Bars, hotel lobbies and event caterers want drinks poured late at night and at peak hours, when trained staff are scarce. They need a robot bartender: a six-axis collaborative arm with a five-fingered hand, on its own stand behind the counter. It takes ordinary spirit bottles from the shelf, pours and puts them back, with people beside it. It must stop when it touches someone, no single electrical fault may defeat that stop (ISO 10218-1), and a power cut must drop neither arm nor bottle. Syrup, splashes and wet cloths are daily life. Some venues tie a lead of their own, up to 7 mm thick, along the outside.

We are a mid-sized robot builder with machining, sheet metal, welding and assembly in house, and regular suppliers of forgings, castings, extrusions, mouldings, springs, gears, motors and circuit boards.

| Target | Value |
|---|---|
| Yearly volume | 1,500 |
| Payload at the tool face, hand included | 5 kg |
| Reach, base axis to tool face | at least 800 mm |
| Speed of each arm axis | 180°/s |
| Turn of base and last wrist axis | ±360° |
| Repeatability | ±0.1 mm |
| Bottle | 0.7 l, 76 mm across, 1.2 kg full |
| Sink of the tool at a power cut, from rest | at most 60 mm |
| Mass with stand and hand | at most 30 kg |
| Stand's foot | within 120 × 120 mm |
| Arm's mounting face above the floor frame | 400 to 500 mm |
| Sealing | IP54 |
| Supply from our control box | 48 V, at most 12.5 A, 200 W in usual work; two-wire RS-485 |
| Floor frame | four M8 on a 50 mm square |
| Arm's foot, for venues' own mounts | four M8 and two 8 mm dowels on a 132 mm circle |
| Tool face | ISO 9409-1-50-4-M6 |
| Works cost | at most €9,000 |

# The design

**What the shoulder has to carry**

The case that sizes the shoulder is the arm stretched out level, with the tool pointing straight out. I choose links of 425 and 392.25 mm, and the tool face stands 82.3 mm past the wrist, so it reaches 425 + 392.25 + 82.3 ≈ 900 mm. The payload alone asks 5 × 9.81 × 0.90 = 44 N m of the shoulder. The arm's own weight adds about 60, and my estimate of the total is 104.5 N m. The elbow needs roughly 40 N m. At the wrist, 5 kg on a lever of at most 125 mm is 6.1 N m, plus a little for the last joint.

So there are two classes of joint. A third size for the elbow would save mass, but it needs its own casting, cap, boards and gear. The cost limit decides: one large joint serves axes 1 to 3 and one small joint axes 4 to 6, which makes 4,500 of each a year.

**One joint, built twice**

Belts from motors in the base would lighten the arm, but leading them past six axes that turn right round takes a nest of shafts and pulleys. I put everything on each axis instead: gear, motor, brake, board and encoders in one housing, with a hollow tube through the middle for the wires.

A strain wave gear with its flexspline held gives 101 to 1. At 180°/s, or 30 rpm, the motor runs at 3,030 rpm, and the large one is wound for 3,100 at 48 V. Its 1.6 N m gives 1.6 × 101 × 0.65 = 105 N m steady. The size 25 gear allows 108 average and 157 peak, against the 150 that I let the drive use. In the small joint the size 14 gear sets the limit: 11 N m average, 28 peak. Crossed rollers in the gear unit carry the tipping loads.

A friction brake that holds 1 N m on the motor shaft would be long and dear. A 3 W solenoid with a 4 mm pin is short and cheap. Without current the pin drops between the two arms of a spring-steel star. The star sits between bronze washers under a wave spring, 400 N in the large joint, so a catch at speed slips instead of stopping dead. At a friction of 0.1 it still holds 2 × 0.1 × 400 × 0.017 × 101 = 137 N m. At 0.2 it slips only at 275, above the gear's peak of 157. The gear's maker must give its limit for a single shock; if that is below 275, the washers need a narrower spread of friction. Then the catch needs a test. The price is free travel: half a turn of the motor is 180 / 101 = 1.8° at the joint. With all joints adding up on a stretched arm, the tool sinks by just under 50 mm before the pins catch, and any slip of the clutches comes on top.

One encoder reads the motor shaft and another the output, which the cable tube brings back to the board. Nineteen bits on a 900 mm radius is a step of 0.01 mm. Touch is felt through motor current, which saves torque sensors. A second controller on each board has its own current amplifiers and output reader. Either of the two can cut the 12 V that feeds gate drivers and brake.

**Housings, tubes and couplings**

A housing milled from solid would be mostly chips, so housings and elbow bend are cast in A356. Pressure die casting would be cheaper still, but gas trapped in such castings blisters in heat treatment, and the threads for the gear and coupling screws need the T6 condition. The castings are treated before any cut, then bored.

The rim under each cap slants by 19° on the large joint and 18° on the small. It clears the port on one side and lays the board's edge open on the other. Caps are moulded in PC-ABS, each on three screws.

The upper arm is an aluminium tube, 86 mm across with 3 mm walls. At 150 N m it sees 150,000 / 15,700 = 10 MPa, so stiffness decides. A 60 mm tube with the same wall would bend three times as much. The tube is glued 23 mm deep into turned flanges. A twist of 150 N m puts only 0.6 MPa on the bond, and a cross pin at each end backs it up. The forearm tube is 75 mm across with 2.5 mm walls.

Except at the upper tube, whose flanges take plain cap screws, joints meet in keyhole couplings: ten M4 on the large, eight M3 on the small. The screws are started first, their heads pass the keyholes, the next joint turns by 8° or 11°, and then they are tightened. Ten M4 at about 4 kN each and a friction of 0.15 hold 10 × 4,000 × 0.15 × 0.051 = 306 N m.

Against syrup, a rubber band over a split PTFE ring closes each turning seam. Behind it a shaft seal runs on a hard stainless sleeve, because its lip would wear a groove in aluminium.

**Wires that turn with the arm**

Slip rings would allow endless turning, which nobody asked for. Wherever a joint turns, the run goes through its cable tube, tied at both ends, and takes one turn each way as twist. The large tube's bore is 15 mm and the small one's 10. At the end that goes through a tube, power and bus have separate plugs that pass one after the other, so harnesses go in finished. As far as the elbow, 12.5 A is shared by three AWG20 wires a pole. Beyond it a 5 A fuse and one AWG22 a pole suffice. The hand takes 24 V and its commands from the tool socket. A venue's own lead can be tied outside, but its loops then forbid full turns.

**A hand that wraps and does not let go**

Five motors in the fingers would be heavy, dear and wet. One worm gear motor in the palm, with its tail in the adapter's neck, pulls five tendons, and the worm keeps the grip without current. Its 1 N m on drums with 8 mm grooves gives 1,000 / 4.3 = 233 N in all. The digits land at different moments, so each tendon ends on a spring in the fingertip: 28 N as fitted, 4.7 N/mm, 9.5 mm of travel. A finger then pulls 43 N on the bottle and the thumb 59 N. With the finger straight, the tendon's levers fall from 7.2 to 4.5 to 2.7 mm toward the tip, so the root closes first and the finger wraps.

There are ten finger links in each hand, 15,000 a year, so links and tip bones are die cast in A380. Knuckles and thumb post are milled. Skins are moulded silicone and the palm shells moulded ABS.

**Stand, assembly and service**

The column is a 100 mm square aluminium extrusion with screw channels, tapped M8 at both ends. With the end plate and a 25 mm turned deck plate it brings the arm's foot to 450 mm.

Joints are finished on the bench: stator and shaft with brake star from the rear, gear, seal and output from the front, then cooling plate, solenoid and board from the rear. The arm is coupled from the base up, with the wires at the filter board and the tool board plugged in beforehand, because the couplings close those rooms. The other ends are then threaded and tied, and slide rings, bands and caps close the arm. The hand comes last. For service, three screws bare a board, and a joint comes off at its coupling once its neighbours' wires are untied and unplugged.

**Check against the brief**

- Volume: met by the choice of processes; castings and mouldings suit 1,500 a year.
- Payload: missed as a steady load in the worst pose. With the tool pointing straight out the shoulder needs an estimated 104.5 of 105 N m. A wrist turned to its longest adds about 2 N m and a load centred 100 mm further out about 5 more, which only the peak rating covers. With such a load the first wrist joint needs about 11 N m, all that its gear allows on average. The hand with a full bottle is about 2 kg.
- Reach: met, 900 mm.
- Speed: to be tested. The large motor needs 3,030 rpm and is wound for 3,100, which leaves 2 % in hand.
- Turn: met, ±360°, without an outside lead; the wires' life in twist is to be tested. Missed with one: the range that its loops leave must be worked out and set in the controller, and whether it is enough for those venues is still to be asked. There are no end stops, and the arm can hit itself when the elbow folds in, so the controller must prevent that.
- Repeatability: to be tested.
- Bottle: to be tested. I expect 20 to 40 N of hold against 11.8 N of weight. The thumb post does not swing.
- Sink: missed on paper, to be tested. Free travel takes just under 50 of the 60 mm, and the clutches' slip at the catch uses up more than the rest. Gear friction left out, the shoulder slips 1.8 × 104.5 / (275 − 104.5) = 1.1° or 17 mm at a friction of 0.2, and 91 mm at 0.1.
- Mass: met, 25.3 kg with an empty bottle.
- Foot and height: met, 100 × 100 mm and 450 mm.
- Sealing: the arm is built for IP54, to be tested. The hand misses it, being open at the knuckles.
- Supply: the wiring is sized for 12.5 A, and every bus harness has the two-wire RS-485 pair; the 200 W is to be tested.
- Floor frame, arm's foot and tool face: met, with four M8 on a 50 mm square, four M8 and two 8 mm dowels on 132 mm, and four M6 and a 6 mm dowel on 50 mm.
- Safe stop: two channels are provided, but it isn't shown that no single fault defeats both. Each fault must be worked through to ISO 10218-1, and the force of a touch measured.
- Cost: not costed; the parts and hours must be priced against the €9,000 before release. Two joint sizes, pin brakes, touch sensing by current and a single winch serve it.

The thumb's spring reaches about 1,030 MPa at every grip. It needs shot-peened wire for dynamic duty and a life test. The encoder chips' pin orders must be confirmed before boards are ordered.

The model below has none of these changes yet, and all four hold up its release:

1. Give the brake star six arms instead of two, in a stronger spring steel, as the heavier star strikes harder: the drop shrinks with the free travel, to (50 + 91) / 3 = 47 mm, and 2 more for the elbow clutch's slip. Test the arms and the pin's entry at full speed.
2. Fit a stronger winch motor and tendon springs, sized on a wet bottle. A friction grip should hold twice the weight and acceleration together; 20 N is 1.7 times the weight alone.
3. Shorten the upper tube by 80 mm. That leaves 820 mm of reach and, with the load at the tool face, asks at most 104.5 + 2 − 5 × 9.81 × 0.08 = 102.6 N m of the shoulder, against 105. That is 2 % on an estimate, so weigh the arm's parts and measure the joint's steady torque, warm and closed, before fixing the length.
4. Pull a silicone glove over the hand, tight round the adapter's flange and the hand lead, and test what grip it costs.

design.py (build123d, millimetres) builds the pieces and their assembly, and ends with product, the parts list, where each made piece names the folder of its shop programs. Its other words: bodies: what moves as one, the first standing still; joins: how the copies of a body hold; joints: a tree, each at 0 in the pose drawn; stops: copies that meet at the end of a range; couples: gears, screws, belts and cables; springs: their two ends; cables: drawn only; order: each copy with the way it comes from, and how far; show: about six seconds of the product at work; stands: false if it is held, hung or bolted down; mounted: what a wall, door or bench holds; yearly: how many are made in a year; spec: the ratings, loads, sizes and flows of such a product; drives: what moves each axis; tools: tool points with their payload; harnesses: wires and cables with their ends, holds and runs, cut to length. Part 1 of 4:

FILE: design.py
import functools
import math
from types import SimpleNamespace

from build123d import *


# ---- Links
SHOULDER_HEIGHT = 89.2  # axis 2 above the mounting face
UPPER_ARM, FOREARM = 425, 392.25
WRIST_SIDE = 109.15  # axis 5 beside axis 1
TOOL_REACH = 82.3  # tool face from axis 5
RATIO = 101  # flexspline held, circular spline driving

BASE_TURN, SHOULDER_TURN, ELBOW_TURN = -32, 24, -97.5
WRIST_TURNS = (-72, -115, 135)

# ---- Joints, in two sizes. Z is the joint's axis and points to the cap; X is the port's axis.
LARGE = SimpleNamespace(
    name="Large", barrel=118, port_d=116, port=63.5, out=72.35, front=-65, blend=4.5,
    rim=41, slope=19, top=63, tilt=7, crown=17, cap_wall=2.4, tongue=1.4, posts=47,  # slanted rim, cap and its screws
    ring=3.5, rebate=2, band_d=114, slide_d=111,  # bright ring, band and slide ring
    bolt=4, pcd=102, bolts=10, bolt_l=10, washer=0.8, pilot=92, keyhole=8.4, twist=8,  # keyhole coupling
    gear_d=110, spline_d=86, teeth_d=63.5, gear_face=-58, spline_w=10, race=-42.5, hat=3, seat=-24.5,  # size 25 gear
    gear_bolts=12, gear_l=25, out_pcd=77, out_l=16, out_grip=9.5, seal_d=90, seal_w=8, seal_in=1, skirt=4,
    bearing=(25, 37, 7), tube_bearing=(17, 26, 5), lip=1.5, shaft_bore=20.5, tube_d=19, tube_bore=15,
    stator_d=85, gap_d=63, rotor_bore=51, stack_z=-10, stack=15, winding=5, stack_rim=2.2,
    star_d=74, star_t=2, star_root=8, star_fillet=16, brake_seat=30, clutch_d=38, clutch_h=2, clutch_free=3.5, clutch_n=400,  # brake star and its slip clutch
    circlip=SimpleNamespace(groove=28.6, t=1.5, lug=5, back=3.5, gap=4.2),  # DIN 471
    disc_d=54, ledge=20, room_d=110, way=(54, 37, 9), lead_hole=11, notch=16, magnet_d=34.5, track_r=13.48,
    tube_plug=(1, 32), pair_plug=(0, 23.5), port_plug=(35, -5), wrist_plug=(-26, 1), motor_plug=(2.5, -43), brake_plug=(-36, 11), plug_h=18, standoffs=(30, 20, 30),  # on the drive board
)
SMALL = SimpleNamespace(
    name="Small", barrel=76, port_d=75, port=42.65, out=52, front=-46.5, blend=5,
    rim=26, slope=18, top=56, tilt=0, crown=13, cap_wall=2, tongue=1.2, posts=28,
    ring=2.5, rebate=1.5, band_d=72.6, slide_d=70.6,
    bolt=3, pcd=64, bolts=8, bolt_l=8, washer=0.5, pilot=57, keyhole=6.8, twist=11,
    gear_d=70, spline_d=50, teeth_d=35.6, gear_face=-41, spline_w=6.5, race=-32.5, hat=2.5, seat=-17.5,  # size 14 gear
    gear_bolts=8, gear_l=20, out_pcd=44, out_l=12, out_grip=7.5, seal_d=55, seal_w=8, seal_in=0, skirt=3,
    bearing=(17, 26, 5), tube_bearing=(12, 21, 5), lip=1.5, shaft_bore=13.2, tube_d=12.5, tube_bore=10,
    stator_d=50, gap_d=35, rotor_bore=26, stack_z=-6, stack=8, winding=4, stack_rim=1.6,
    star_d=49, star_t=1.5, star_root=5, star_fillet=10, brake_seat=20, clutch_d=26, clutch_h=1.2, clutch_free=2.2, clutch_n=110,
    circlip=SimpleNamespace(groove=19, t=1.2, lug=4, back=2.6, gap=3.6),  # DIN 471
    disc_d=39, ledge=15, room_d=69, way=(38, 25, 6), lead_hole=9, notch=10, magnet_d=30, track_r=11.24,
    tube_plug=(1.5, 26.5), pair_plug=(0, 21), port_plug=(23.5, -1.5), motor_plug=(1.5, -27.5), brake_plug=(-19, 3), plug_h=18, standoffs=(25, 25, 25),  # on the drive board
)
PILOT_H = 2  # spigot that centres each coupling
PILOT_PLAY = 0.06
BAND_T, BAND_STRETCH, SLIDE_SPLIT = 1.5, 1.6, 1.5  # the stretch is on diameter
GASKET_T, GASKET_GAP = 2, 1.5  # closed-cell foam, squeezed by 29% square to the rim
CAP_TONGUE_H, CAP_PLAY, RIM_REBATE, REBATE_R = 2.5, 0.15, 4.3, 1.5  # the cap's tongue stands so deep in a rebate of the rim
WEAR_T, WEAR_W, WEAR_GRIP, SEAL_LEAD = 0.25, 8, 0.05, 0.8  # the seal's steel track, behind the flange's lead-in
BEAD = (0.8, 3.5, 0.4)  # the band round the cap's rim: out, high, its bevel
CROWN = ((0, 0), (0.25, 0.06), (0.5, 0.13), (0.72, 0.23), (0.88, 0.4), (0.965, 0.66), (1, 1))  # a cover's shoulder: share of height, share of inset
WELL_D, WELL_FLOOR = 6.6, 2  # sunk seats of the cover screws
POST_ANGLES = (60, 180, 300)
RIB_ANGLES, RIB_W, RIB_H = (115, 150, 180, 210, 245), 5, 0.4  # down the deep side of the small cap
PANEL_ANGLE, PANEL_W, PANEL_TOP = 165, 18, 33  # a raised panel between two of the ribs
PLATE_T, PLATE_ANGLES, SINK_D = 5, (80, 160, 200, 280), 2.24 * 3  # cooling plate and its screws
BOARD_T, SPACER = 1.6, 3
STUD = 8  # of a standoff
BRACKET_Z, BRACKET_T, BRACKET_W, TAB_H, TAB_HEAD = 12, 1, 4, 8, 2  # wire bracket: over the board, sheet, strips; its T-shaped tabs for the ties
ENCODER_HUB, ENCODER_HUB_H, ENCODER_SLIT, ENCODER_SCREW_ANGLE = 4.5, 5.5, 0.6, 205  # clamp hub: wall, height, slits, way in for the key
NOTCH_ANGLE = 25  # the wires pass plate and board on both sides of the port
SOLENOID_D, SOLENOID_H, SOLENOID_NOSE, BRAKE_PIN, BRAKE_PIN_OUT, BRAKE_STROKE = 13, 16, 8, 4, 4.4, 4
SOLENOID_PITCH, SOLENOID_DRILL = 0.75, 7.3
STAR_ARMS, STAR_TIP, BRAKE_ANGLE, THRUST_T = 2, 2, 135, 1
GUIDE_SEAT, GUIDE_GRIP, GUIDE_COLLAR, GUIDE_BORE, GUIDE_GAP = 11, 0.04, 14, 4.1, 0.8  # the large brake pin's guide ends so far over the star
KEY, KEY_L, KEY_DEPTH = 2, 8, 1.1  # DIN 6885 A
DISC_T, DISC_SEAT, WINDOW = 2, 1.3, (13, 8)  # motor code disc, its recess for the shaft's end, and the plate's window for its reader
READER_BOARD, READER_H, READER_GAP = (12, 7), 0.9, 1.5  # the optical chip works 1 to 3 from the disc
HALL_H, HALL_GAP = 0.9, 0.4  # nonius Hall chip under the output's magnet ring
PAD_T, PAD = 3, (21, 11)  # gap filler under the bridge transistors
CORE_DRAFT = 2
TAP_DRILL = {2: 1.6, 2.5: 2.05, 3: 2.5, 4: 3.3, 6: 5, 8: 6.8}
PITCH = {2: 0.4, 2.5: 0.45, 3: 0.5, 4: 0.7, 6: 1, 8: 1.25}
CLEAR = {2: 2.4, 3: 3.4, 4: 4.5, 6: 6.6, 8: 8.5}
COUNTERBORE = {2: 4.3, 3: 6, 4: 7.5, 8: 15}
ENGAGED = {"column": 18, "plate": 5, "tool": 7, "tool board": 5, "frame": 6.5}  # how far screws go into blind threads
TIGHT, FREE = 0.02, 0.03  # fits of bought pins and bearings, on diameter
SEAT_GRIP, SEAT_PLAY = 0.01, 0.02  # the shaft is ground k5 under the rear bearing; ahead of it the parts slide on

for j in (LARGE, SMALL):
    j.stack_top = j.stack_z + j.stack
    j.bulkhead = j.seat + j.bearing[2] + j.lip  # its face toward the motor
    j.nose = j.gear_face - j.bearing[2]  # front end of the motor shaft
    j.disc_z = j.ledge - 0.8 - DISC_T
    j.clip_z = j.disc_z - 1 - j.circlip.t
    j.star_z = j.clip_z - THRUST_T - j.star_t
    j.clutch_z = j.star_z - THRUST_T - j.clutch_h  # the shoulder under the clutch's spring
    j.clip_groove = (j.circlip.groove, j.clip_z - 0.1, j.clip_z + j.circlip.t)
    j.reader_z = j.disc_z + DISC_T + READER_GAP + READER_H
    j.plate_top = j.ledge + PLATE_T
    j.board_z = j.plate_top + SPACER
    j.board_top = j.board_z + BOARD_T
    j.plug_top = j.board_top + j.plug_h
    j.bracket_z = j.board_top + BRACKET_Z
    j.hub_z = j.board_top + 3.5
    j.tube_end = j.hub_z + ENCODER_HUB_H
    j.clamp_at = (3, j.tube_bearing[0] / 2 + 2.4, j.hub_z + 3)  # seat of the hub's screw
    j.key_z = j.gear_face + 2 + KEY_L / 2
    j.pin_r = (j.star_d - BRAKE_PIN) / 2
    j.pin_at = tuple(Vector(j.pin_r, 0).rotate(Axis.Z, BRAKE_ANGLE))[:2]
    j.notch_r = j.room_d / 2 - (6 if j is LARGE else 4)  # so that a bus plug passes
    j.bundle = 4.4 if j is LARGE else 2.6  # of the bus wires
    j.ties = [(0, 0), tuple(Vector(j.notch_r - 2, 0).rotate(Axis.Z, NOTCH_ANGLE))[:2]]  # over the cable tube and over the port's notch
    j.plate_r = (j.room_d + j.stator_d) / 4
    j.reader_y = j.disc_d / 2 - 3
    j.lead_at = tuple(Vector(j.stator_d / 2 + 2.5, 0).rotate(Axis.Z, -NOTCH_ANGLE))[:2]
    j.pad_y = -0.29 * j.room_d
    j.rebate_r = j.room_d / 2 + j.tongue + CAP_PLAY
    j.wear_z = j.gear_face + j.skirt - SEAL_LEAD - WEAR_W
    j.step = j.port + j.out  # from a joint's centre to that of the joint on its port
HEADER_H = LARGE.board_z - LARGE.reader_z - BOARD_T  # between drive board and reader board

# ---- Pedestal and base
COLUMN, COLUMN_H = 100, 415
COLUMN_SLOTS, COLUMN_SLOT = 50, 8
END_PLATE_T, DECK_D, DECK_T, DECK_GRIP = 10, 150, 25, 14
DECK = COLUMN_H + END_PLATE_T + DECK_T
BASE_D, BASE_PCD, BASE_EDGE, BASE_TOP_D, BASE_FLOOR = 149, 132, 6, 121, 3.5
BASE_H = SHOULDER_HEIGHT - LARGE.out
BASE_DOWEL = 8
GLAND_X, GLAND_Z, GLAND_FLAT, GLAND_D, GLAND_PITCH, GLAND_THREAD = -60.5, 8.4, 22, 12, 1.5, 10
GLAND_AF, GLAND_STUD = 14, 6  # its corners turn clear of the mounting face
FILTER_D, FILTER_CUT, FILTER_W, FILTER_HOLES, LOW_SPACER = 89, -20, 60, ((-6, 25), (26, -25)), 1.5
BOARD_TIE_X, TIE_SLOT = 8, (4, 1.6)  # two slots for the bus's tie in the filter board and the tool board
SUPPLY_D = 7
FILTER_IN, FILTER_OUT = (-9, 0), (39, 0)  # sockets

# ---- Tubes and bend
UPPER_TUBE, UPPER_WALL = 86, 3
FOOT_T, COLLAR_D, COLLAR_H, COLLAR_FLOOR = 8, 93, 27, 4
UPPER_TUBE_L = UPPER_ARM - 2 * (LARGE.port + COLLAR_FLOOR)
FORE_TUBE, FORE_WALL, FORE_SEAT, FORE_LAP = 75, 2.5, 71, 20
GLUE_GAP = 0.15  # on diameter
TUBE_PIN, TUBE_PIN_L, TUBE_PIN_Z = 4, 6, 12  # a cross pin near each tube's end clocks the bond and backs it up
BEND_STEP = LARGE.step + SMALL.step - WRIST_SIDE - LARGE.out  # forearm's axis from the elbow's seam
BEND_MOUTH, BEND_BORE = 63, 62
FORE_TUBE_L = FOREARM - BEND_MOUTH - SMALL.step - SMALL.front - SMALL.rebate
# Sections of the bend: x and z on the outside of the curve, x and z on the inside, half width
BEND_SKIN = ((-58, 0, 58, 0, 58), (-54, 26, 58.1, 2.5, 56.5), (-38, 54, 58.5, 5, 53), (-9, 76, 59.3, 7.5, 47.5), (27, 86, 60.8, 9.5, 41.5), (63, 87.5, 63, 10.5, 38.5))
BEND_ROOM = ((-44, 0, 44, 0, 44), (-47, 26, 44, 8, 46), (-34, 51, 45, 14, 43.5), (-7, 71, 49, 17, 38.5), (27, 80, 55, 18, 34), (63, 80, 63, 18, 31))

# ---- Tool flange: ISO 9409-1-50-4-M6
TOOL_H = TOOL_REACH - SMALL.out
TOOL_FACE_D, TOOL_STEP, TOOL_RECESS, TOOL_RECESS_H, TOOL_PCD, TOOL_DOWEL = 63, 6.5, 31.5, 6.2, 50, 6
TOOL_ROOM = 17
SOCKET_Y, SOCKET_Z, SOCKET_FLAT, SOCKET_D = -35, 11.5, 12, 8
PLUG_H, PLUG_TAIL = 16, 22
TOOL_BOARD_D, TOOL_BOARD_CUT, TOOL_BOARD_HOLES = 54, -12, ((-21.5, 0), (21.5, 0))
TOOL_BUS_PLUG = (-9, 15)

# ---- Hand. Z runs from the tool face to the knuckles, Y out of the palm.
ADAPTER_T, ADAPTER_NECK, ADAPTER_BORE, ADAPTER_ROOM, HEAD_ROOM = 9, 46, 25, 31, 12  # the winch's motor lies in the neck
TAIL_T, TAIL_END, ADAPTER_DOWEL_DEPTH = 15, 54.5, 6  # the adapter's two lugs and its dowel
WRIST_Z, HEEL_Z, PALM_END, KNUCKLE_Z = 36, 66, 144, 152
WRIST_W, PALM_W, SHELL_WALL = 52, 88, 2
PALM_H, PALM_TILT, BACK_H, SHELL_CROWN = 21, 7, 18, 9
FINGER_X = (-30, -10, 10, 30)
SHELL_GATE_X, GATE_POCKET = sum(FINGER_X[2:]) / 2, 0.6  # each shell is gated between two knuckles, where a pocket in the other's seam takes the vestige
THUMB_AT, THUMB_WINDOW = (-20, 30, 106), 21.5  # the window passes the sleeves and the fingertip
LINK, LINK_W, LINK_SLOT, LINK_NECK, LINK_WEB, LINK_DRAFT = 30, 14, 7, 7.5, 4.5, 2
FORK_END, BACK_STOP = 7.2, 6.5  # each fork's heel stops the next bone so many degrees past straight
TONGUE_W, TONGUE_D, FINGER_PIN = 6.6, 8.6, 3
# The tendon runs nearer to each pin than to the one before: on the bottle its levers are 8.3, 6.3 and 2.9, so that a finger wraps
KNUCKLE_TENDON_Y, TENDON_Y, LINK_EXIT_Y, TIP_MOUTH = 10, 5.2, 3.8, (2.5, 1.6)  # out of the knuckle, into a link, out of it, into the tip (y, z)
TENDON_HOLE, TENDON_D, CORD_D = 1.6, 0.6, 1.2
LINER_D, LINER_BORE = 1.58, 0.8  # polished ceramic tube round the tendon
TIP_GROOVE, TIP_HUB_R, TIP_SLANT, TIP_LINER_L, TIP_CORD_X = 1.8, 2, 16, 9, 2.4  # the tendon slants through the tip's tongue onto its axis
SPRING_WIRE, SPRING_D, SPRING_COILS, SPRING_FREE, SPRING_L, SPRING_Z = 1.1, 8.6, 7.5, 29, 23, 10.5  # each tendon ends on a spring: 28 N as fitted, 4.7 N/mm
PLUNGER_HEAD, PLUNGER_T, PLUNGER_D, PLUNGER_L, PLUNGER_BORE, ANCHOR_PIN, ANCHOR_Z = 8.8, 1, 6, 13.5, 3.5, 2, -2.5  # its stem stops the spring short of solid
BARREL_D, BARREL_END, BARREL_BACK, TROUGH_W = 12, 36, 2, 9.2  # the tip's bone, open to the back for the spring
TIP_END, SKIN_T, SKIN_GRIP = 40, 2, 0.4
FINGER_BENDS, THUMB_BENDS, FULL_BENDS = (20, 31, 40), (-3.5, 31, 40), (70, 85, 85)
KNUCKLE_L, KNUCKLE_TOP, KNUCKLE_SCREW_X, KNUCKLE_SCREW_Z, POST_WAIST = 22, 11.8, 3.7, -18, 6
SHEAVE_D, SHEAVE_W, SHEAVE_Z, SHEAVE_SLOT = 12, 3, -23, (15.4, 3.4)  # turns the tendon up into the thumb
POST_RELIEF, TURN_PIN_L = (3, 8), 10  # the middle finger's tendon passes the thumb's post in a relief: deep, high
SEAT_Y, SEAT_DEPTH, SEAT_ROOM = -LINK_W / 2, 0.5, 0.1  # what stands on the palm frame is located in a shallow slot
FRAME_Y, FRAME_T, FRAME_INSET = SEAT_Y + SEAT_DEPTH, 4, 5.5
WINCH_Y, WINCH_Z = 1, 87  # the winch's shaft lies across the palm
GEARBOX, GEARBOX_END, GEARBOX_HOLES = (46, 32, 25), 14.5, ((-25, 9), (-25, -9), (8, 9), (8, -9))  # worm gear motor
MOTOR_D, MOTOR_L, MOTOR_ENCODER, MOTOR_BOSS, MOTOR_SHAFT, SHAFT_OUT, SHAFT_FLAT = 24.4, 31, 12, 10, 6, 14, 11
MOUNT_T, MOUNT_W, MOUNT_SCREW, BUSH_D = 6, 26, 10, 10
ARM_T, ARM_W, ARM_GRIP = 10, 14, 6  # the gearbox's torque arm
DRUM_D, DRUM_FLANGE, DRUM_Z, DRUM_L, DRUM_RIB, DRUM_HUB = 8, 14, 13.5, 17.8, (3.6, 4.6), (7.5, 13.5)
STOP_PIN, STOP_PIN_L, MAGNET_L = 3, 8, 4  # one drum carries a stop pin, the other a magnet; both stand on the shaft
TENDON_X = (-29.5, -16, 16, 29.5, THUMB_AT[0])  # where each tendon leaves its drum
TAIL_SCREWS = [(x, z) for x in (-18.7, 18.7) for z in (45, 51)]
BACK_SCREWS, PILLARS, PILLAR_H = ((-26, 70), (26, 70), (-20, 120)), ((-27, 61), (27, 61)), 25
HAND_BOARD, HAND_BOARD_AT, BOARD_PILLAR, BOARD_PILLAR_H, BOARD_SCREW = (49, 26), (13, 116), (20.5, 124.5), 12, (33, 107.5)
LEAD_PLUG, WINCH_PLUG = (-21, -6), (9, 6)  # on the hand board
HOME_TAB, HOME_SENSOR_Y = (10, 8), 18.2  # the board's tab, which brings its Hall sensor up to a drum
LEAD_Z, LEAD_D, GROMMET_D = 122, 4.2, 8
TIE_W, TIE_T, WRAP_D, LOOP_D = 4.8, 1.3, 7, 5
TIE_MOUNT, TIE_MOUNT_H = 19, 4.4

# ---- Bottle
BOTTLE_D, BOTTLE_H, BOTTLE_SHOULDER, BOTTLE_NECK, BOTTLE_WALL = 76, 290, 178, 29, 3
BOTTLE_AT = (62, 50, KNUCKLE_Z)

UP = (Align.CENTER, Align.CENTER, Align.MIN)
DOWN = (Align.CENTER, Align.CENTER, Align.MAX)
FLIP = Rot(180, 0, 0)


def sin(angle):
    return math.sin(math.radians(angle))


def cos(angle):
    return math.cos(math.radians(angle))


def tan(angle):
    return math.tan(math.radians(angle))


def polar(radius, angles):
    return [(radius * cos(a), radius * sin(a)) for a in angles]


def bolt_circle(pcd, count):
    """Evenly spaced places that straddle the X axis."""
    return polar(pcd / 2, [(k + 0.5) * 360 / count for k in range(count)])


def across(x):
    """The plane square to X at x, looking along +X."""
    return Plane((x, 0, 0), (0, 0, 1), (1, 0, 0))


def palm_plane(y):
    """A plane in the hand that looks out of its back, with the hand's X and Z as its own X and Y."""
    return Plane.XZ.offset(-y)


def slanted(z, angle):
    """The plane through the axis at z that rises toward +X."""
    return Plane((0, 0, z), (cos(angle), 0, sin(angle)), (-sin(angle), 0, cos(angle)))


def chamfered(outside, inside):
    """A turned outline, as two rows of (diameter, z) with z rising. A third number chamfers that corner."""
    loop, rows = [*outside, *inside[::-1]], ([], [])
    for k, (d, z, *edge) in enumerate(loop):
        for d2, z2, *_ in (loop[k - 1], loop[(k + 1) % len(loop)]) if edge else [(d, z)]:
            share = edge[0] / math.hypot((d2 - d) / 2, z2 - z) if edge else 0
            rows[k >= len(outside)].append((d + (d2 - d) * share, z + (z2 - z) * share))
    return rows[0], rows[1][::-1]


def half_section(outside, inside=None):
    """The sketch that is revolved about Z; without an inside the piece is solid."""
    outside, inside = chamfered(outside, inside or [(0, outside[0][1]), (0, outside[-1][1])])
    with BuildSketch(Plane.XZ, mode=Mode.PRIVATE) as sketch:
        Polygon(*[(d / 2, z) for d, z in [*outside, *inside[::-1]]], align=None)
    return sketch.sketch


def turned(outside, inside=None):
    with BuildPart(mode=Mode.PRIVATE) as piece:
        revolve(half_section(outside, inside), Axis.Z)
    return piece.part


def ring(bore, d, low, high):
    return turned([(d, low), (d, high)], [(bore, low), (bore, high)])


def tapped_depth(m, engaged):
    """Depth of a blind thread whose screw goes in so far."""
    return engaged + 1.5 * PITCH[m]


def tapped_hole(m, engaged):
    """A blind thread under each current location, with the tap drill's run-on below it."""
    Cylinder(m / 2, tapped_depth(m, engaged), align=DOWN, mode=Mode.SUBTRACT)
    Cylinder(TAP_DRILL[m] / 2, tapped_depth(m, engaged) + 1.6 * PITCH[m], align=DOWN, mode=Mode.SUBTRACT)


def coupling_face(j, plane):
    """The seat of a coupling's spigot and its ring of threads."""
    with Locations(plane):
        add(turned([(j.pilot, -PILOT_H - 0.5), (j.pilot, -0.4), (j.pilot + 0.8, 0)]), mode=Mode.SUBTRACT)
        with Locations(*bolt_circle(j.pcd, j.bolts)):
            tapped_hole(j.bolt, j.bolt_l - j.ring)


# ================================================================ Joint: made pieces
def neck(j):
    """The port: round at its face, it flares all round and sinks into the barrel."""
    r, sunk = j.port_d / 2, j.barrel / 2 - 0.25

    def spot(a, t):
        reach = (abs(sin(a) / (sunk - 0.05)) ** 2.6 + abs(cos(a) / (r + j.blend)) ** 2.6) ** (-1 / 2.6)
        mouth = Vector(j.port, r * sin(a), r * cos(a))
        crease = Vector(math.sqrt((j.barrel / 2) ** 2 - mouth.Y ** 2), mouth.Y, mouth.Z)
        foot = Vector(math.sqrt(sunk ** 2 - (reach * sin(a)) ** 2), reach * sin(a), reach * cos(a))
        return mouth * (1 - t) ** 2 + crease * 2 * t * (1 - t) + foot * t * t

    def loop(points):
        return Wire([Edge.make_spline(points, periodic=True, parameters=list(range(len(points) + 1)))])

    angles = range(40, 400, 10)
    rings = [loop([spot(a, k / 5) for a in angles]) for k in range(6)]
    root = loop([Vector(-5, 10 * sin(a), 10 * cos(a)) for a in angles])
    return Solid(Shell([Face(rings[0]), *Shell.make_loft(rings).faces(), *Shell.make_loft([rings[-1], root], ruled=True).faces(), Face(root)]))


def housing_skin(j, stock=0):
    """Barrel and port as one solid, with stock on the faces that are machined."""
    with BuildPart(mode=Mode.PRIVATE) as skin:
        with Locations((0, 0, j.front - stock)):
            Cylinder(j.barrel / 2, 2 * j.barrel, align=UP, rotation=(0, 0, 170))
        add(neck(j))
        if stock:
            with Locations(across(j.port - 1)):
                Cylinder(j.port_d / 2 - 0.3, stock + 1, align=UP)
        split(bisect_by=slanted(j.rim + stock, j.slope), keep=Keep.BOTTOM)
    return skin.part


def port_core(j, length=10):
    """The hollow of the port, and the cable way that leads from it past the stator into the wire room."""
    wide, high, over_ledge = j.way
    with BuildPart(mode=Mode.PRIVATE) as way:
        with BuildSketch(across(j.port - PILOT_H)):
            with Locations((j.ledge + over_ledge - high / 2, 0)):
                RectangleRounded(high, wide, 6)
        extrude(amount=-0.7 * j.port, taper=CORE_DRAFT)
        Cylinder(j.stator_d / 2 + 3, j.barrel, rotation=(0, 0, 180), mode=Mode.SUBTRACT)
    with BuildPart(mode=Mode.PRIVATE) as core:
        mouth = j.pilot / 2 - 0.8
        with Locations(across(0)):
            Cone(mouth - j.port * tan(CORE_DRAFT), mouth + length * tan(CORE_DRAFT), j.port + length, align=UP)
        Cylinder(j.barrel / 2 - 0.4, 2 * j.barrel, rotation=(0, 0, 180), mode=Mode.SUBTRACT)
        add(way.part)
    return core.part


def housing_bores(j):
    """(diameter, from, to): gear, shaft bearing, its lip, end winding, stator and wire room."""
    lip = j.seat + j.bearing[2]
    return [(j.gear_d, j.front, j.seat), (j.bearing[1] + FREE, j.seat, lip), (j.bearing[1] - 3, lip, j.bulkhead), (j.stator_d - j.stack_rim, j.bulkhead, j.stack_z),
            (j.stator_d + 0.05, j.stack_z, j.ledge), (j.room_d, j.ledge, j.top + 5)]


def rim_cone(j, *rows):
    """Round as seen along the axis, between planes that slant with the rim: (radius, height over the rim)."""
    return Solid.make_loft([Wire([Edge.make_ellipse(r / cos(j.slope), r, slanted(j.rim + height, j.slope))]) for r, height in rows], ruled=True)


def rim_rebate(j):
    """Takes the cap's tongue; on the deep side it runs out in the ledge."""
    with BuildPart(mode=Mode.PRIVATE) as rebate:
        with Locations((0, 0, j.ledge)):
            Cylinder(j.rebate_r, j.top, align=UP)
        split(bisect_by=slanted(j.rim - RIM_REBATE, j.slope), keep=Keep.TOP)
        fillet([edge for floor in rebate.faces().filter_by(GeomType.PLANE).sort_by(Axis.Z)[:2] for edge in floor.edges()], REBATE_R)
    return rebate.part


def housing(j):
    gear, bearing, lip, winding, stator, room = housing_bores(j)
    with BuildPart() as piece:
        add(housing_skin(j))
        revolve(half_section([(d, z) for d, *ends in housing_bores(j) for z in ends]), Axis.Z, mode=Mode.SUBTRACT)
        for d, z, _ in (gear, bearing):  # lead-ins
            revolve(half_section([(d + 0.6, z), (d - 0.6, z + 0.6)]), Axis.Z, mode=Mode.SUBTRACT)
        revolve(half_section([(stator[0] - 0.6, j.ledge - 0.6), (stator[0] + 0.6, j.ledge)]), Axis.Z, mode=Mode.SUBTRACT)
        add(ring(j.band_d, j.barrel + 4, j.front, j.front + j.rebate), mode=Mode.SUBTRACT)  # the band's seat
        add(port_core(j), mode=Mode.SUBTRACT)
        add(rim_rebate(j), mode=Mode.SUBTRACT)
        with Locations((*j.lead_at, j.stack_top)):  # way for the motor's leads
            Cylinder(j.lead_hole / 2, j.ledge - j.stack_top + 1, align=UP, mode=Mode.SUBTRACT)
        coupling_face(j, across(j.port))
        with Locations(Pos(0, 0, j.seat) * FLIP), Locations(*bolt_circle(j.pcd, j.gear_bolts)):
            tapped_hole(j.bolt, j.gear_l + j.race - j.seat)
        with Locations((0, 0, j.ledge)), Locations(*polar(j.plate_r, PLATE_ANGLES)):
            tapped_hole(3, ENGAGED["plate"])
    return piece.part


def cap_dome(j, wall=0, proud=0):
    """The cap's outer body; with a wall, the room under it; standing proud, the crest of ribs that fade into its shoulder."""
    sections = []
    for share, inset in CROWN:
        lean = math.degrees(math.atan(tan(j.slope) * (1 - share) + tan(j.tilt) * share))
        r = j.barrel / 2 - 0.1 - wall * (1 - 0.4 * inset) - inset * j.crown + proud * (1 - 6 * inset ** 2)
        low = j.rim + GASKET_GAP + (-0.5 if wall else 0.5)
        sections.append(Wire([Edge.make_ellipse(r / cos(lean) + 0.001, r, slanted(low + share * (j.top - wall - low), lean))]))
    return Solid.make_loft(sections)


def cap_seats(j):
    """Where the cap rests on its three standoffs."""
    return [(x, y, j.board_top + length) for (x, y), length in zip(polar(j.posts, POST_ANGLES), j.standoffs)]


def cap_ribs(j):
    with BuildPart(mode=Mode.PRIVATE) as ribs:
        with BuildSketch():
            for angle in RIB_ANGLES:
                with PolarLocations(j.barrel / 2, 1, angle):
                    Rectangle(2 * j.crown, RIB_W + j.top * tan(1))
        extrude(amount=j.top, taper=1)
        with PolarLocations(j.barrel / 2, 1, PANEL_ANGLE):
            Box(j.crown, PANEL_W, PANEL_TOP, align=UP)
        add(cap_dome(j, proud=RIB_H), mode=Mode.INTERSECT)
    return ribs.part


def screw_well():
    """What a cover screw's sunk seat takes out of a moulding."""
    return turned([(CLEAR[3], 0), (CLEAR[3], WELL_FLOOR), (WELL_D, WELL_FLOOR), (WELL_D + 1.6, WELL_FLOOR + 15)])


def screw_boss():
    return turned([(WELL_D + 2.6, 0), (WELL_D + 4.4, WELL_FLOOR + 15)])


def cap_tongue(j):
    """Centres the cap and its gasket, and leads a knock from the side into the housing."""
    r = j.rebate_r - CAP_PLAY
    with BuildPart(mode=Mode.PRIVATE) as tongue:
        add(rim_cone(j, (r - 0.35, -CAP_TONGUE_H), (r - 0.03, 0.7 - CAP_TONGUE_H), (r + 0.03, GASKET_GAP + 0.2)))
        split(bisect_by=Plane.XY.offset(j.ledge + REBATE_R), keep=Keep.TOP)
    return tongue.part


def cap_outside(j):
    r, top = j.barrel / 2 + BEAD[0], GASKET_GAP + BEAD[1]
    with BuildPart(mode=Mode.PRIVATE) as body:
        add(cap_dome(j))
        add(rim_cone(j, (r, GASKET_GAP), (r - 0.1, top - 2 * BEAD[2]), (r - 0.1 - BEAD[2], top)))
        add(cap_tongue(j))
        if j is SMALL:
            add(cap_ribs(j))
        with Locations(*cap_seats(j)):
            add(screw_well(), mode=Mode.SUBTRACT)
    return body.part


def cap_room(j):
    r, low = j.room_d / 2, -CAP_TONGUE_H - 1
    with BuildPart(mode=Mode.PRIVATE) as room:
        add(cap_dome(j, j.cap_wall))
        add(rim_cone(j, (r + 0.5, low - 1), (r + 0.5, GASKET_GAP - 0.3)))
        add(rim_cone(j, (r + 0.1, low), (r + 0.1 - j.top * tan(1), low + j.top)), mode=Mode.INTERSECT)  # the wall thickens down to the tongue
        with Locations(*cap_seats(j)):
            add(screw_boss(), mode=Mode.SUBTRACT)
    return room.part


def cap(j):
    with BuildPart() as piece:
        add(cap_outside(j))
        add(cap_room(j), mode=Mode.SUBTRACT)
    return piece.part


def gasket(j):
    """Self-adhesive foam, stuck to the cap round its tongue."""
    with BuildPart() as piece:
        with BuildSketch():
            Ellipse(j.barrel / 2 / cos(j.slope), j.barrel / 2)
            Ellipse(j.rebate_r / cos(j.slope), j.rebate_r, mode=Mode.SUBTRACT)
        extrude(amount=GASKET_T)
    return piece.part


def keyholes(j):
    """A screw's head passes the wide end; a short turn brings its shank to the narrow one, which clocks the joint."""
    with BuildSketch(mode=Mode.PRIVATE) as one:
        SlotArc(Edge.make_circle(j.pcd / 2, start_angle=0, end_angle=j.twist), CLEAR[j.bolt])
        with Locations(*polar(j.pcd / 2, [j.twist])):
            Circle(j.keyhole / 2)
    with BuildSketch(Plane.XY.offset(-j.out), mode=Mode.PRIVATE) as pattern:
        with PolarLocations(0, j.bolts, 180 / j.bolts):
            add(one.sketch)
    return pattern.sketch


def coupling_rim(j):
    """Spigot and bright ring, from outside."""
    spigot, face = j.pilot - PILOT_PLAY, -j.out
    return [(spigot, face - PILOT_H, 0.4), (spigot, face), (j.port_d, face, 0.3), (j.port_d, face + j.ring, 0.3)]


def output_flange_outline(j):
    face, end, tube, shoulder = -j.out, j.gear_face + j.skirt, j.tube_bearing[0], j.seal_d + 2 * WEAR_T + 0.1
    return ([*coupling_rim(j), (shoulder, face + j.ring), (shoulder, j.wear_z), (j.seal_d, j.wear_z), (j.seal_d, end, SEAL_LEAD)],
            [(j.pilot - 5, face - PILOT_H), (j.pilot - 5, face), (tube, face, 1), (tube, j.nose - 1), (j.bearing[1] + 0.02, j.nose - 1),
             (j.bearing[1] + 0.02, j.gear_face, 0.4), (j.spline_d, j.gear_face), (j.spline_d, end, 0.4)])


def output_flange(j):
    with BuildPart() as piece:
        revolve(half_section(*output_flange_outline(j)), Axis.Z)
        extrude(keyholes(j), amount=j.ring, mode=Mode.SUBTRACT)
        with Locations(Pos(0, 0, -j.out) * FLIP), Locations(*bolt_circle(j.out_pcd, j.gear_bolts)):
            CounterBoreHole(CLEAR[j.bolt] / 2, COUNTERBORE[j.bolt] / 2, j.out + j.gear_face - j.out_grip, j.out + j.gear_face + 1)
    return piece.part


def band(j):
    """Stretched over the housing's end and the slide ring."""
    return ring(j.band_d - BAND_STRETCH, j.band_d + 2 * BAND_T, j.ring - j.out + 0.3, j.front + j.rebate)


def slide_ring(j):
    """Split, so that it opens over the joint."""
    with BuildPart() as piece:
        add(ring(j.slide_d, j.band_d, j.ring - j.out + 0.1, j.front))
        with Locations((j.band_d / 2, 0, j.front)):
            Box(10, SLIDE_SPLIT, 10, mode=Mode.SUBTRACT)
    return piece.part


def motor_shaft_outline(j, stock=0):
    """Seat of front bearing and wave generator, rear bearing's seat, rotor seat with its shoulder, seat of brake and code disc."""
    seat, hub, end, back = j.bearing[0] + SEAT_GRIP + stock, j.rotor_bore - 0.04, j.disc_z + DISC_SEAT, j.seat + j.bearing[2]
    front, shoulder, collar, brake = j.bearing[0] - SEAT_PLAY, j.bearing[0] + 2.6, j.clutch_d - 2, j.brake_seat - FREE
    nose = [(seat, j.nose, 0.4)] if stock else [(front, j.nose, 0.4), (front, j.seat), (seat, j.seat)]
    return ([*nose, (seat, back), (shoulder, back), (shoulder, j.stack_z - 2), (hub + 3, j.stack_z - 2, 0.3), (hub + 3, j.stack_z), (hub, j.stack_z),
             (hub, j.stack_top, 0.4), (collar, j.stack_top), (collar, j.clutch_z), (brake, j.clutch_z), (brake, end, 0.3)],
            [(j.shaft_bore, j.nose), (j.shaft_bore, end)])


def motor_shaft(j):
    with BuildPart() as piece:
        revolve(half_section(*motor_shaft_outline(j)), Axis.Z)
        add(ring(j.circlip.groove, j.brake_seat, *j.clip_groove[1:]), mode=Mode.SUBTRACT)
        with BuildSketch(across(j.bearing[0] / 2 - KEY_DEPTH)):
            with Locations((j.key_z, 0)):
                SlotOverall(KEY_L, KEY - TIGHT)
        extrude(amount=KEY, mode=Mode.SUBTRACT)
    return piece.part


def cable_tube_outline(j):
    """Bonded into the output flange, it brings the output's angle back to the board."""
    seat, start = j.tube_bearing[0] - FREE, 1 - j.out
    return ([(seat, start, 0.3), (seat, j.nose - 1), (j.tube_d, j.nose - 1), (j.tube_d, j.ledge), (seat, j.ledge), (seat, j.tube_end, 0.3)],
            [(j.tube_bore, start, 0.3), (j.tube_bore, j.tube_end, 0.3)])


def brake_star(j):
    """Light, with tapered arms on wide fillets. Caught at full speed, the large one brings 0.21 J, which an arm takes at 950 MPa (the small one 650)
    of the strip's 1400. The shaft slips on in its clutch."""
    hub, r = j.clutch_d / 2, j.star_d / 2
    with BuildPart() as piece:
        with BuildSketch() as outline:
            with PolarLocations(0, STAR_ARMS):
                Polygon((hub - 1, -j.star_root / 2), (r, -STAR_TIP / 2), (r, STAR_TIP / 2), (hub - 1, j.star_root / 2), align=None)
            Circle(hub)
            fillet(outline.vertices().filter_by(lambda v: math.hypot(v.X, v.Y) < hub + 0.1), j.star_fillet)
            Circle(j.brake_seat / 2 + 0.1, mode=Mode.SUBTRACT)
        extrude(amount=j.star_t)
    return piece.part


GUIDE_END, GUIDE_TOP = LARGE.star_z + LARGE.star_t + GUIDE_GAP - LARGE.ledge, PLATE_T - 0.2
GUIDE_THREAD, GUIDE_FLOOR = -1.5 * SOLENOID_PITCH, -3.2 * SOLENOID_PITCH
GUIDE_OUTLINE = ([(GUIDE_COLLAR, GUIDE_END), (GUIDE_COLLAR, 0), (GUIDE_SEAT + GUIDE_GRIP, 0), (GUIDE_SEAT + GUIDE_GRIP, GUIDE_TOP, 0.4)],
                 [(GUIDE_BORE, GUIDE_END), (GUIDE_BORE, GUIDE_FLOOR), (SOLENOID_DRILL, GUIDE_FLOOR), (SOLENOID_DRILL, GUIDE_THREAD), (SOLENOID_NOSE, GUIDE_THREAD), (SOLENOID_NOSE, GUIDE_TOP)])


def make_brake_guide():
    """Holds a large joint's solenoid, and bears its pin close over the star: a blow of 1350 N bends the pin to 390 MPa and goes into the cooling plate."""
    with BuildPart() as piece:
        revolve(half_section(*GUIDE_OUTLINE), Axis.Z)
    return piece.part


def wire_notches(j):
    with BuildSketch(mode=Mode.PRIVATE) as notches:
        with PolarLocations(j.notch_r + 5, 2, -NOTCH_ANGLE, 4 * NOTCH_ANGLE):
            SlotCenterToCenter(10, j.notch)
    return notches.sketch


def cooling_plate_outline(j):
    with BuildSketch(mode=Mode.PRIVATE) as outline:
        Circle(j.room_d / 2 - 0.3)
        add(wire_notches(j), mode=Mode.SUBTRACT)
        with Locations((0, j.reader_y)):
            RectangleRounded(*WINDOW, 1, mode=Mode.SUBTRACT)
    return outline.sketch


def cooling_plate(j):
    """Carries board, solenoid and the cable tube's bearing."""
    with BuildPart() as piece:
        extrude(cooling_plate_outline(j), amount=PLATE_T)
        with Locations((0, 0, PLATE_T)):
            CounterSinkHole((j.tube_bearing[1] + FREE) / 2, j.tube_bearing[1] / 2 + 0.3, counter_sink_angle=90)
            with Locations(*polar(j.plate_r, PLATE_ANGLES)):
                CounterSinkHole(CLEAR[3] / 2, SINK_D / 2, counter_sink_angle=90)
            with Locations(*polar(j.posts, POST_ANGLES)):
                Hole(3 / 2)
            with Locations(j.pin_at):
                Hole((GUIDE_SEAT if j is LARGE else SOLENOID_NOSE) / 2)
    return piece.part


def drive_board(j):
    with BuildPart() as piece:
        with BuildSketch():
            Circle(j.room_d / 2 - 1.5)
            Circle(j.tube_bearing[0] / 2 + 1, mode=Mode.SUBTRACT)
            add(wire_notches(j), mode=Mode.SUBTRACT)
            with PolarLocations(j.pin_r + 10, 1, BRAKE_ANGLE):
                SlotCenterToCenter(20, SOLENOID_D + 2, mode=Mode.SUBTRACT)
            with Locations(*polar(j.posts, POST_ANGLES)):
                Circle(1.6, mode=Mode.SUBTRACT)
        extrude(amount=BOARD_T)
    return piece.part


def make_reader_board():
    """Hangs under the drive board in the cooling plate's window, close over the code disc."""
    with BuildPart() as piece:
        with BuildSketch():
            RectangleRounded(*READER_BOARD, 1)
        extrude(amount=BOARD_T)
    return piece.part


def bracket_tabs(j):
    """Each tab of a wire bracket: x of the face that the wires lie on, y, and the way that this face looks."""
    return [(x - side * j.bundle / 2, y, side) for (x, y), side in zip(j.ties, (-1, 1))]


def bracket_bridge(j):
    """The flat part of a wire bracket, from standoff to standoff and out to each bend."""
    eyes = polar(j.posts, POST_ANGLES[::2])
    bar, half = eyes[0]
    with BuildSketch(mode=Mode.PRIVATE) as bridge:
        with Locations((bar, 0)):
            SlotCenterToCenter(2 * half, BRACKET_W + 2, rotation=90)
        for x, y, side in bracket_tabs(j):
            bend = x - side * 2 * BRACKET_T
            with Locations(((bar + bend) / 2, y)):
                Rectangle(abs(bar - bend), BRACKET_W)
        with Locations(*eyes):
            Circle(CLEAR[3] / 2, mode=Mode.SUBTRACT)
    return bridge.sketch


def bracket_tab():
    """Along X from the end of its bend; the head keeps the tie on."""
    with BuildSketch(mode=Mode.PRIVATE) as tab:
        Rectangle(TAB_H - 2 * BRACKET_T - TAB_HEAD / 2, BRACKET_W, align=(Align.MIN, Align.CENTER))
        with Locations((TAB_H - 2 * BRACKET_T - TAB_HEAD / 2, 0)):
            SlotOverall(BRACKET_W + 3, TAB_HEAD, rotation=90)
    return tab.sketch


def wire_bracket(j):
    """The bus wires are tied to its tabs: one keeps them on the axis, clear of the turning tube, and both take twist and pull off the plugs."""
    with BuildPart() as piece:
        extrude(bracket_bridge(j), amount=BRACKET_T)
        for x, y, side in bracket_tabs(j):
            bend = x - side * 2 * BRACKET_T
            with BuildSketch(across(bend)), Locations((BRACKET_T / 2, -y)):
                Rectangle(BRACKET_T, BRACKET_W)
            revolve(axis=Axis((bend, y, 2 * BRACKET_T), (0, -side, 0)), revolution_arc=90)
            extrude(Plane((x, y, 2 * BRACKET_T), (0, 0, 1), (-side, 0, 0)) * bracket_tab(), amount=BRACKET_T)
    return piece.part


def make_thermal_pad():
    with BuildPart() as piece:
        with BuildSketch():
            RectangleRounded(*PAD, 1)
        extrude(amount=PAD_T)
    return piece.part


# ================================================================ Joint: bought units
def roller_track(j, gap):
    d, middle, roller = j.spline_d - 2 + gap, (j.race + j.seat - j.hat) / 2, j.bolt - 0.5
    return [(d, middle - roller), (d + 2 * roller, middle), (d, middle + roller)]


def circular_spline(j):
    back, step = j.seat - j.hat - 0.5, j.gear_face + j.spline_w
    with BuildPart() as piece:
        revolve(half_section([(j.spline_d - 0.04, j.gear_face, 0.5), (j.spline_d - 0.04, step), (j.spline_d - 2, step), *roller_track(j, 0), (j.spline_d - 2, back)],
                             [(j.teeth_d + 0.3, j.gear_face), (j.teeth_d + 0.3, step), (j.teeth_d + 3, step), (j.teeth_d + 3, back)]), Axis.Z)
        with Locations((0, 0, j.gear_face)), Locations(*bolt_circle(j.out_pcd, j.gear_bolts)):
            Cylinder(j.bolt / 2, 2 * j.bolt, align=UP, mode=Mode.SUBTRACT)
    return piece.part


def output_bearing(j):
    back, bore = j.seat - j.hat, j.spline_d - 1.9
    with BuildPart() as piece:
        revolve(half_section([(j.gear_d - 0.04, j.race), (j.gear_d - 0.04, back)], [(bore, j.race), *roller_track(j, 0.1), (bore, back)]), Axis.Z)
        with Locations((0, 0, back)), Locations(*bolt_circle(j.pcd, j.gear_bolts)):
            Hole(CLEAR[j.bolt] / 2)
    return piece.part


def flexspline(j):
    brim, inner = j.seat - j.hat, j.pcd - 3 * j.bolt
    with BuildPart() as piece:
        revolve(half_section([(j.teeth_d, j.gear_face + 1), (j.teeth_d, brim), (j.gear_d - 0.04, brim), (j.gear_d - 0.04, j.seat, 0.5)],
                             [(j.teeth_d - 1.2, j.gear_face + 1), (j.teeth_d - 1.2, brim + 0.6), (inner, brim + 0.6), (inner, j.seat)]), Axis.Z)
        with Locations((0, 0, j.seat)), Locations(*bolt_circle(j.pcd, j.gear_bolts)):
            Hole(CLEAR[j.bolt] / 2)
    return piece.part


def wave_generator(j):
    """Its hub spaces the two shaft bearings."""
    bore, hub, cam, low, high = j.bearing[0] + FREE, j.bearing[0] + 2.8, j.teeth_d - 1.4, j.gear_face + 1, j.gear_face + j.spline_w
    with BuildPart() as piece:
        revolve(half_section([(hub, j.gear_face), (hub, low), (cam, low, 0.4), (cam, high, 0.4), (hub + 3, high), (hub + 3, j.seat - 1), (hub, j.seat - 1), (hub, j.seat)],
                             [(bore, j.gear_face), (bore, j.seat)]), Axis.Z)
        with Locations((bore / 2, 0, j.gear_face)):
            Box(KEY, KEY + 0.02, j.seat - j.gear_face, align=UP, mode=Mode.SUBTRACT)
    return piece.part


def stator(j):
    coil, low, high = j.stator_d - 2 * j.stack_rim, j.stack_z - j.winding, j.stack_top + j.winding
    return turned([(coil, low, 1), (coil, j.stack_z), (j.stator_d, j.stack_z), (j.stator_d, j.stack_top), (coil, j.stack_top), (coil, high, 0.5)],
                  [(j.gap_d + 2, low, 1), (j.gap_d + 2, j.stack_z), (j.gap_d, j.stack_z), (j.gap_d, j.stack_top), (j.gap_d + 2, j.stack_top), (j.gap_d + 2, high, 1)])


def rotor(j):
    return ring(j.rotor_bore, j.gap_d - 1.2, j.stack_z, j.stack_top)


def output_seal(j):
    """Pressed in with a drift whose shoulder lands on the housing's face."""
    low, high, heel = j.front + j.seal_in, j.front + j.seal_in + j.seal_w, j.gear_d - 3
    with BuildPart() as piece:
        revolve(half_section([(j.gear_d + 0.25, low), (j.gear_d + 0.25, high, 0.5)], [(j.seal_d + 3, low), (j.seal_d - 0.6, high - 2), (j.seal_d + 2, high)]), Axis.Z)
        add(ring(j.seal_d + 5, heel, low + 1.5, high), mode=Mode.SUBTRACT)
    return piece.part


def wear_sleeve(j):
    """The seal's lip runs on it, and not on the flange's aluminium."""
    bore, track, low, high = j.seal_d - WEAR_GRIP, j.seal_d + 2 * WEAR_T, j.wear_z, j.wear_z + WEAR_W
    return turned([(track, low), (track, high, 0.15)], [(bore, low, 0.15), (bore, high)])


def ball_track(bore, d, width, gap):
    land, middle, ball = bore + 0.32 * (d - bore) + gap, width / 2, 0.08 * (d - bore)
    return [(land, 0), (land, middle - ball), (land + 2 * ball, middle), (land, middle + ball), (land, width)]


def inner_ring(bore, d, width):
    return turned(ball_track(bore, d, width, 0), [(bore, 0), (bore, width)])


def outer_ring(bore, d, width):
    return turned([(d, 0, 0.3), (d, width, 0.3)], ball_track(bore, d, width, 0.1))


def wave_spring(j):
    return ring(j.bearing[1] - 4.6, j.bearing[1] - 0.4, j.nose - 1, j.nose)


def friction_washer(j):
    """One on each side of the brake star. At a friction of 0.1 (oily) to 0.2 they hold 137 to 275 N m at a large joint and 26 to 51 at a small one."""
    return ring(j.brake_seat + 0.1, j.clutch_d, 0, THRUST_T)


def clutch_spring(j):
    return ring(j.brake_seat + 0.4, j.clutch_d - 2, j.clutch_z, j.clutch_z + j.clutch_h)


def circlip(j):
    clip, inner, ear = j.circlip, j.circlip.groove / 2, j.circlip.gap / 2 + 2
    with BuildPart() as piece:
        with BuildSketch() as outline:
            with Locations((0, 0.2 * clip.back)):
                Circle(inner + 0.8 * clip.back)
            with Locations((-ear, -0.6 * inner), (ear, -0.6 * inner)):
                Rectangle(4, inner + clip.lug, align=(Align.CENTER, Align.MAX))
            Circle(inner + clip.lug, mode=Mode.INTERSECT)
            Circle(inner, mode=Mode.SUBTRACT)
            Rectangle(clip.gap, inner + 2 * clip.lug, align=(Align.CENTER, Align.MAX), mode=Mode.SUBTRACT)
            fillet(outline.vertices(), 0.15 * clip.back)
            with Locations(*[(x, -math.sqrt((inner + clip.lug - 2) ** 2 - ear ** 2)) for x in (-ear, ear)]):
                Circle(1, mode=Mode.SUBTRACT)
        extrude(amount=clip.t)
    return piece.part

def make_reader_header():
    """Its six pins are soldered to both boards."""
    with BuildPart() as piece:
        with GridLocations(1.27, 1.27, 2, 3):
            Box(0.4, 0.4, HEADER_H, align=UP)
        with Locations((0, 0, 0.2), (0, 0, HEADER_H - 0.2)), GridLocations(3.2, 1.27, 2, 3):
            Box(2.2, 0.4, 0.4)
        with Locations((0, 0, HEADER_H / 2)):
            Box(3.4, 3.8, HEADER_H - 2)
    return piece.part


def code_disc(j):
    low, seat, high = j.disc_z, j.disc_z + DISC_SEAT, j.disc_z + DISC_T
    return turned([(j.disc_d, low), (j.disc_d, high)], [(j.brake_seat, low), (j.brake_seat, seat), (j.brake_seat - 4, seat), (j.brake_seat - 4, high)])


def encoder_ring(j):
    """Its slit hub clamps the cable tube, so that its air gap can be set and the board under it changed."""
    bore, low = j.tube_bearing[0], j.board_top + HALL_H + HALL_GAP
    hub = bore + 2 * ENCODER_HUB
    with BuildPart() as piece:
        revolve(half_section([(j.magnet_d, low), (j.magnet_d, j.hub_z), (hub, j.hub_z), (hub, j.tube_end)], [(bore, low), (bore, j.tube_end)]), Axis.Z)
        with Locations((0, hub / 2, j.hub_z)):
            Box(ENCODER_SLIT, hub, ENCODER_HUB_H, align=UP, mode=Mode.SUBTRACT)
            Box(hub + 1, hub - 1, ENCODER_SLIT, align=UP, mode=Mode.SUBTRACT)
        with Locations(Pos(j.clamp_at) * Location(across(0))):
            Cylinder(COUNTERBORE[2] / 2, hub, align=UP, mode=Mode.SUBTRACT)
            Cylinder(CLEAR[2] / 2, j.clamp_at[0], align=DOWN, mode=Mode.SUBTRACT)
            Hole(2 / 2)
    return piece.part


def make_brake_solenoid():
    return turned([(SOLENOID_NOSE, -PLATE_T), (SOLENOID_NOSE, 0), (SOLENOID_D, 0), (SOLENOID_D, SOLENOID_H, 0.5)],
                  [(BRAKE_PIN + 0.06, -PLATE_T), (BRAKE_PIN + 0.06, 1), (6.1, 1), (6.1, SOLENOID_H - 2), (0, SOLENOID_H - 2), (0, SOLENOID_H)])


def make_brake_pin():
    """Drawn pulled in; without current the solenoid's spring drops it between the star's arms."""
    return turned([(BRAKE_PIN, -PLATE_T - BRAKE_PIN_OUT, 0.4), (BRAKE_PIN, 1 + BRAKE_STROKE), (6, 1 + BRAKE_STROKE), (6, SOLENOID_H - 2)])


# ================================================================ Pedestal and base
COLUMN_SCREWS = bolt_circle(COLUMN_SLOTS * math.sqrt(2), 4)
BASE_BOLTS, BASE_DOWELS = bolt_circle(BASE_PCD, 4), polar(BASE_PCD / 2, (90, 270))
DECK_SCREWS = polar(COLUMN_SLOTS / math.sqrt(2), [a - BASE_TURN for a in (45, 135, 225, 315)])


def column_section():
    """Two T-slots a side, four screw channels, and hollows in the middle, the corners and the sides."""
    half = COLUMN / 2
    with BuildSketch(mode=Mode.PRIVATE) as profile:
        RectangleRounded(COLUMN, COLUMN, 3)
        RectangleRounded(38, 38, 6, mode=Mode.SUBTRACT)
        with PolarLocations(0, 4):
            with Locations((half - 3, -COLUMN_SLOTS / 2), (half - 3, COLUMN_SLOTS / 2)):
                Rectangle(8, COLUMN_SLOT, mode=Mode.SUBTRACT)
                with Locations((-6, 0)):
                    RectangleRounded(10, 17, 2, mode=Mode.SUBTRACT)
            with Locations((half - 8, half - 8)):
                RectangleRounded(10, 10, 2, mode=Mode.SUBTRACT)
            with Locations((half - 15.5, 0)):
                RectangleRounded(25, 27, 3, mode=Mode.SUBTRACT)
        with Locations(*COLUMN_SCREWS):
            Circle(TAP_DRILL[8] / 2, mode=Mode.SUBTRACT)
    return profile.sketch


def make_column():
    with BuildPart() as piece:
        extrude(column_section(), amount=COLUMN_H)
        with Locations(Pos(0, 0, COLUMN_H), FLIP), Locations(*COLUMN_SCREWS):  # the lower threads take the floor frame's bolts
            Cylinder(8 / 2, tapped_depth(8, ENGAGED["column"]), align=DOWN, mode=Mode.SUBTRACT)
    return piece.part


def make_end_plate():
    with BuildPart() as piece:
        with BuildSketch():
            RectangleRounded(COLUMN, COLUMN, 3)
            with Locations(*COLUMN_SCREWS):
                Circle(10 / 2, mode=Mode.SUBTRACT)
        extrude(amount=END_PLATE_T)
    return piece.part


DECK_OUTLINE = ([(DECK_D, 0, 1), (DECK_D, DECK_T, 1)], [(0, 0), (0, DECK_T)])


def make_deck_plate():
    with BuildPart() as piece:
        revolve(half_section(*DECK_OUTLINE), Axis.Z)
        with Locations((0, 0, DECK_T)):
            with Locations(*DECK_SCREWS):
                CounterBoreHole(CLEAR[8] / 2, COUNTERBORE[8] / 2, DECK_T - DECK_GRIP)
            with Locations(*BASE_BOLTS):
                Hole(8 / 2)
            with Locations(*BASE_DOWELS):
                Hole((BASE_DOWEL - TIGHT) / 2)
    return piece.part


BASE_OUTLINE = ([(BASE_D, 0, 0.5), (BASE_D, BASE_EDGE), (BASE_TOP_D, BASE_H)], [(0, 0), (0, BASE_FLOOR), (LARGE.pilot, BASE_FLOOR), (LARGE.pilot, BASE_H, 0.4)])


def make_base_bracket():
    with BuildPart() as piece:
        revolve(half_section(*BASE_OUTLINE), Axis.Z)
        with Locations((0, 0, BASE_H)):
            with Locations(*bolt_circle(LARGE.pcd, LARGE.bolts)):
                tapped_hole(LARGE.bolt, LARGE.bolt_l - LARGE.ring)
            with Locations(*BASE_BOLTS):
                Hole(CLEAR[8] / 2)
            with Locations(*BASE_DOWELS):
                Hole((BASE_DOWEL + FREE) / 2)
        with BuildSketch(Plane.XY.offset(BASE_EDGE)):  # scallops for the bolts' heads
            with PolarLocations(BASE_PCD / 2 + 5, 4, 45):
                SlotCenterToCenter(10, COUNTERBORE[8])
        extrude(amount=BASE_H, mode=Mode.SUBTRACT)
        with Locations(Plane((GLAND_X, 0, GLAND_Z), (0, 0, 1), (-1, 0, 0))):
            Box(2 * BASE_H, GLAND_FLAT, 20, align=UP, mode=Mode.SUBTRACT)
            Cylinder(GLAND_D / 2, GLAND_THREAD, align=DOWN, mode=Mode.SUBTRACT)
            Cylinder((GLAND_D - GLAND_PITCH) / 2, 1 - GLAND_X - LARGE.pilot / 2, align=DOWN, mode=Mode.SUBTRACT)
        with Locations(*FILTER_HOLES):
            Hole(2.5 / 2)
    return piece.part


def tie_slots(j):
    with BuildSketch(mode=Mode.PRIVATE) as slots:
        with Locations((BOARD_TIE_X, 0)), GridLocations(0, j.bundle + TIE_SLOT[1], 1, 2):
            SlotOverall(*TIE_SLOT)
    return slots.sketch


def make_filter_board():
    with BuildPart() as piece:
        with BuildSketch():
            Circle(FILTER_D / 2)
            with Locations((FILTER_CUT, 0)):
                RectangleRounded(FILTER_D, FILTER_W, 4, align=(Align.MIN, Align.CENTER), mode=Mode.INTERSECT)
            add(tie_slots(LARGE), mode=Mode.SUBTRACT)
            with Locations(*FILTER_HOLES):
                Circle(1.6, mode=Mode.SUBTRACT)
        extrude(amount=BOARD_T)
    return piece.part


def make_cable_gland():
    with BuildPart() as piece:
        revolve(half_section([(GLAND_D, -GLAND_STUD), (GLAND_D, 5), (GLAND_AF - 0.5, 5), (GLAND_AF - 0.5, 15), (10, 19)], [(8, -GLAND_STUD), (8, 8), (SUPPLY_D, 9), (SUPPLY_D, 19)]), Axis.Z)
        with BuildSketch(Plane.XY, Plane.XY.offset(6)):
            RegularPolygon(GLAND_AF / 2, 6, major_radius=False, rotation=30)
            Circle(5, mode=Mode.SUBTRACT)
        extrude(amount=3.5)
    return piece.part


# ================================================================ Upper arm and forearm
TUBE_FLANGE_OUTLINE = ([(LARGE.pilot - PILOT_PLAY, -PILOT_H, 0.4), (LARGE.pilot - PILOT_PLAY, 0), (LARGE.port_d, 0, 0.3), (LARGE.port_d, FOOT_T, 2.5), (COLLAR_D, FOOT_T), (COLLAR_D, COLLAR_H, 2)],
                       [(UPPER_TUBE - 8, -PILOT_H, 1), (UPPER_TUBE - 8, COLLAR_FLOOR), (UPPER_TUBE + GLUE_GAP, COLLAR_FLOOR), (UPPER_TUBE + GLUE_GAP, COLLAR_H, 0.5)])
UPPER_TUBE_OUTLINE = ([(UPPER_TUBE, 0, 0.8), (UPPER_TUBE, UPPER_TUBE_L, 0.8)], [(UPPER_TUBE - 2 * UPPER_WALL, 0), (UPPER_TUBE - 2 * UPPER_WALL, UPPER_TUBE_L)])
FORE_TUBE_OUTLINE = ([(FORE_TUBE, 0, 0.3), (FORE_TUBE, FORE_TUBE_L, 0.3)],
                     [(FORE_SEAT, 0, 0.3), (FORE_SEAT, FORE_LAP + 1), (FORE_TUBE - 2 * FORE_WALL, FORE_LAP + 2), (FORE_TUBE - 2 * FORE_WALL, FORE_TUBE_L - FORE_LAP - 2),
                      (FORE_SEAT, FORE_TUBE_L - FORE_LAP - 1), (FORE_SEAT, FORE_TUBE_L, 0.3)])
RING_SHOULDER = SMALL.front + SMALL.rebate
FORE_RING_OUTLINE = ([*coupling_rim(SMALL), (SMALL.band_d, SMALL.ring - SMALL.out), (SMALL.band_d, RING_SHOULDER), (FORE_SEAT - GLUE_GAP, RING_SHOULDER), (FORE_SEAT - GLUE_GAP, RING_SHOULDER + FORE_LAP, 0.6)],
                     [(48, -SMALL.out - PILOT_H, 1), (48, RING_SHOULDER + 3), (65, RING_SHOULDER + 6), (65, RING_SHOULDER + FORE_LAP, 0.6)])
FORE_RING_GROOVE = (SMALL.seal_d, SMALL.ring - SMALL.out, SMALL.front)  # room for the screws' heads


def pin_seat(d, z, angle):
    """Where a tube pin's outer end lies, looking outward."""
    return Rot(0, 0, angle) * Pos(0, 0, z) * Location(across(d / 2))


def tube_pin_holes(*seats):
    with Locations(*seats):
        Cylinder((TUBE_PIN + FREE) / 2, 2 * TUBE_PIN_L + 2, mode=Mode.SUBTRACT)


COLLAR_PIN, RING_PIN = pin_seat(COLLAR_D, COLLAR_FLOOR + TUBE_PIN_Z, 0), pin_seat(FORE_TUBE, RING_SHOULDER + TUBE_PIN_Z, -90)
UPPER_PINS = [pin_seat(COLLAR_D, z, 0) for z in (TUBE_PIN_Z, UPPER_TUBE_L - TUBE_PIN_Z)]
FORE_PINS = [pin_seat(FORE_TUBE, z, 90) for z in (TUBE_PIN_Z, FORE_TUBE_L - TUBE_PIN_Z)]


def make_tube_flange():
    with BuildPart() as piece:
        revolve(half_section(*TUBE_FLANGE_OUTLINE), Axis.Z)
        with Locations((0, 0, FOOT_T)), Locations(*bolt_circle(LARGE.pcd, LARGE.bolts)):
            CounterBoreHole(CLEAR[4] / 2, COUNTERBORE[4] / 2, FOOT_T - LARGE.ring)
        tube_pin_holes(COLLAR_PIN)
    return piece.part
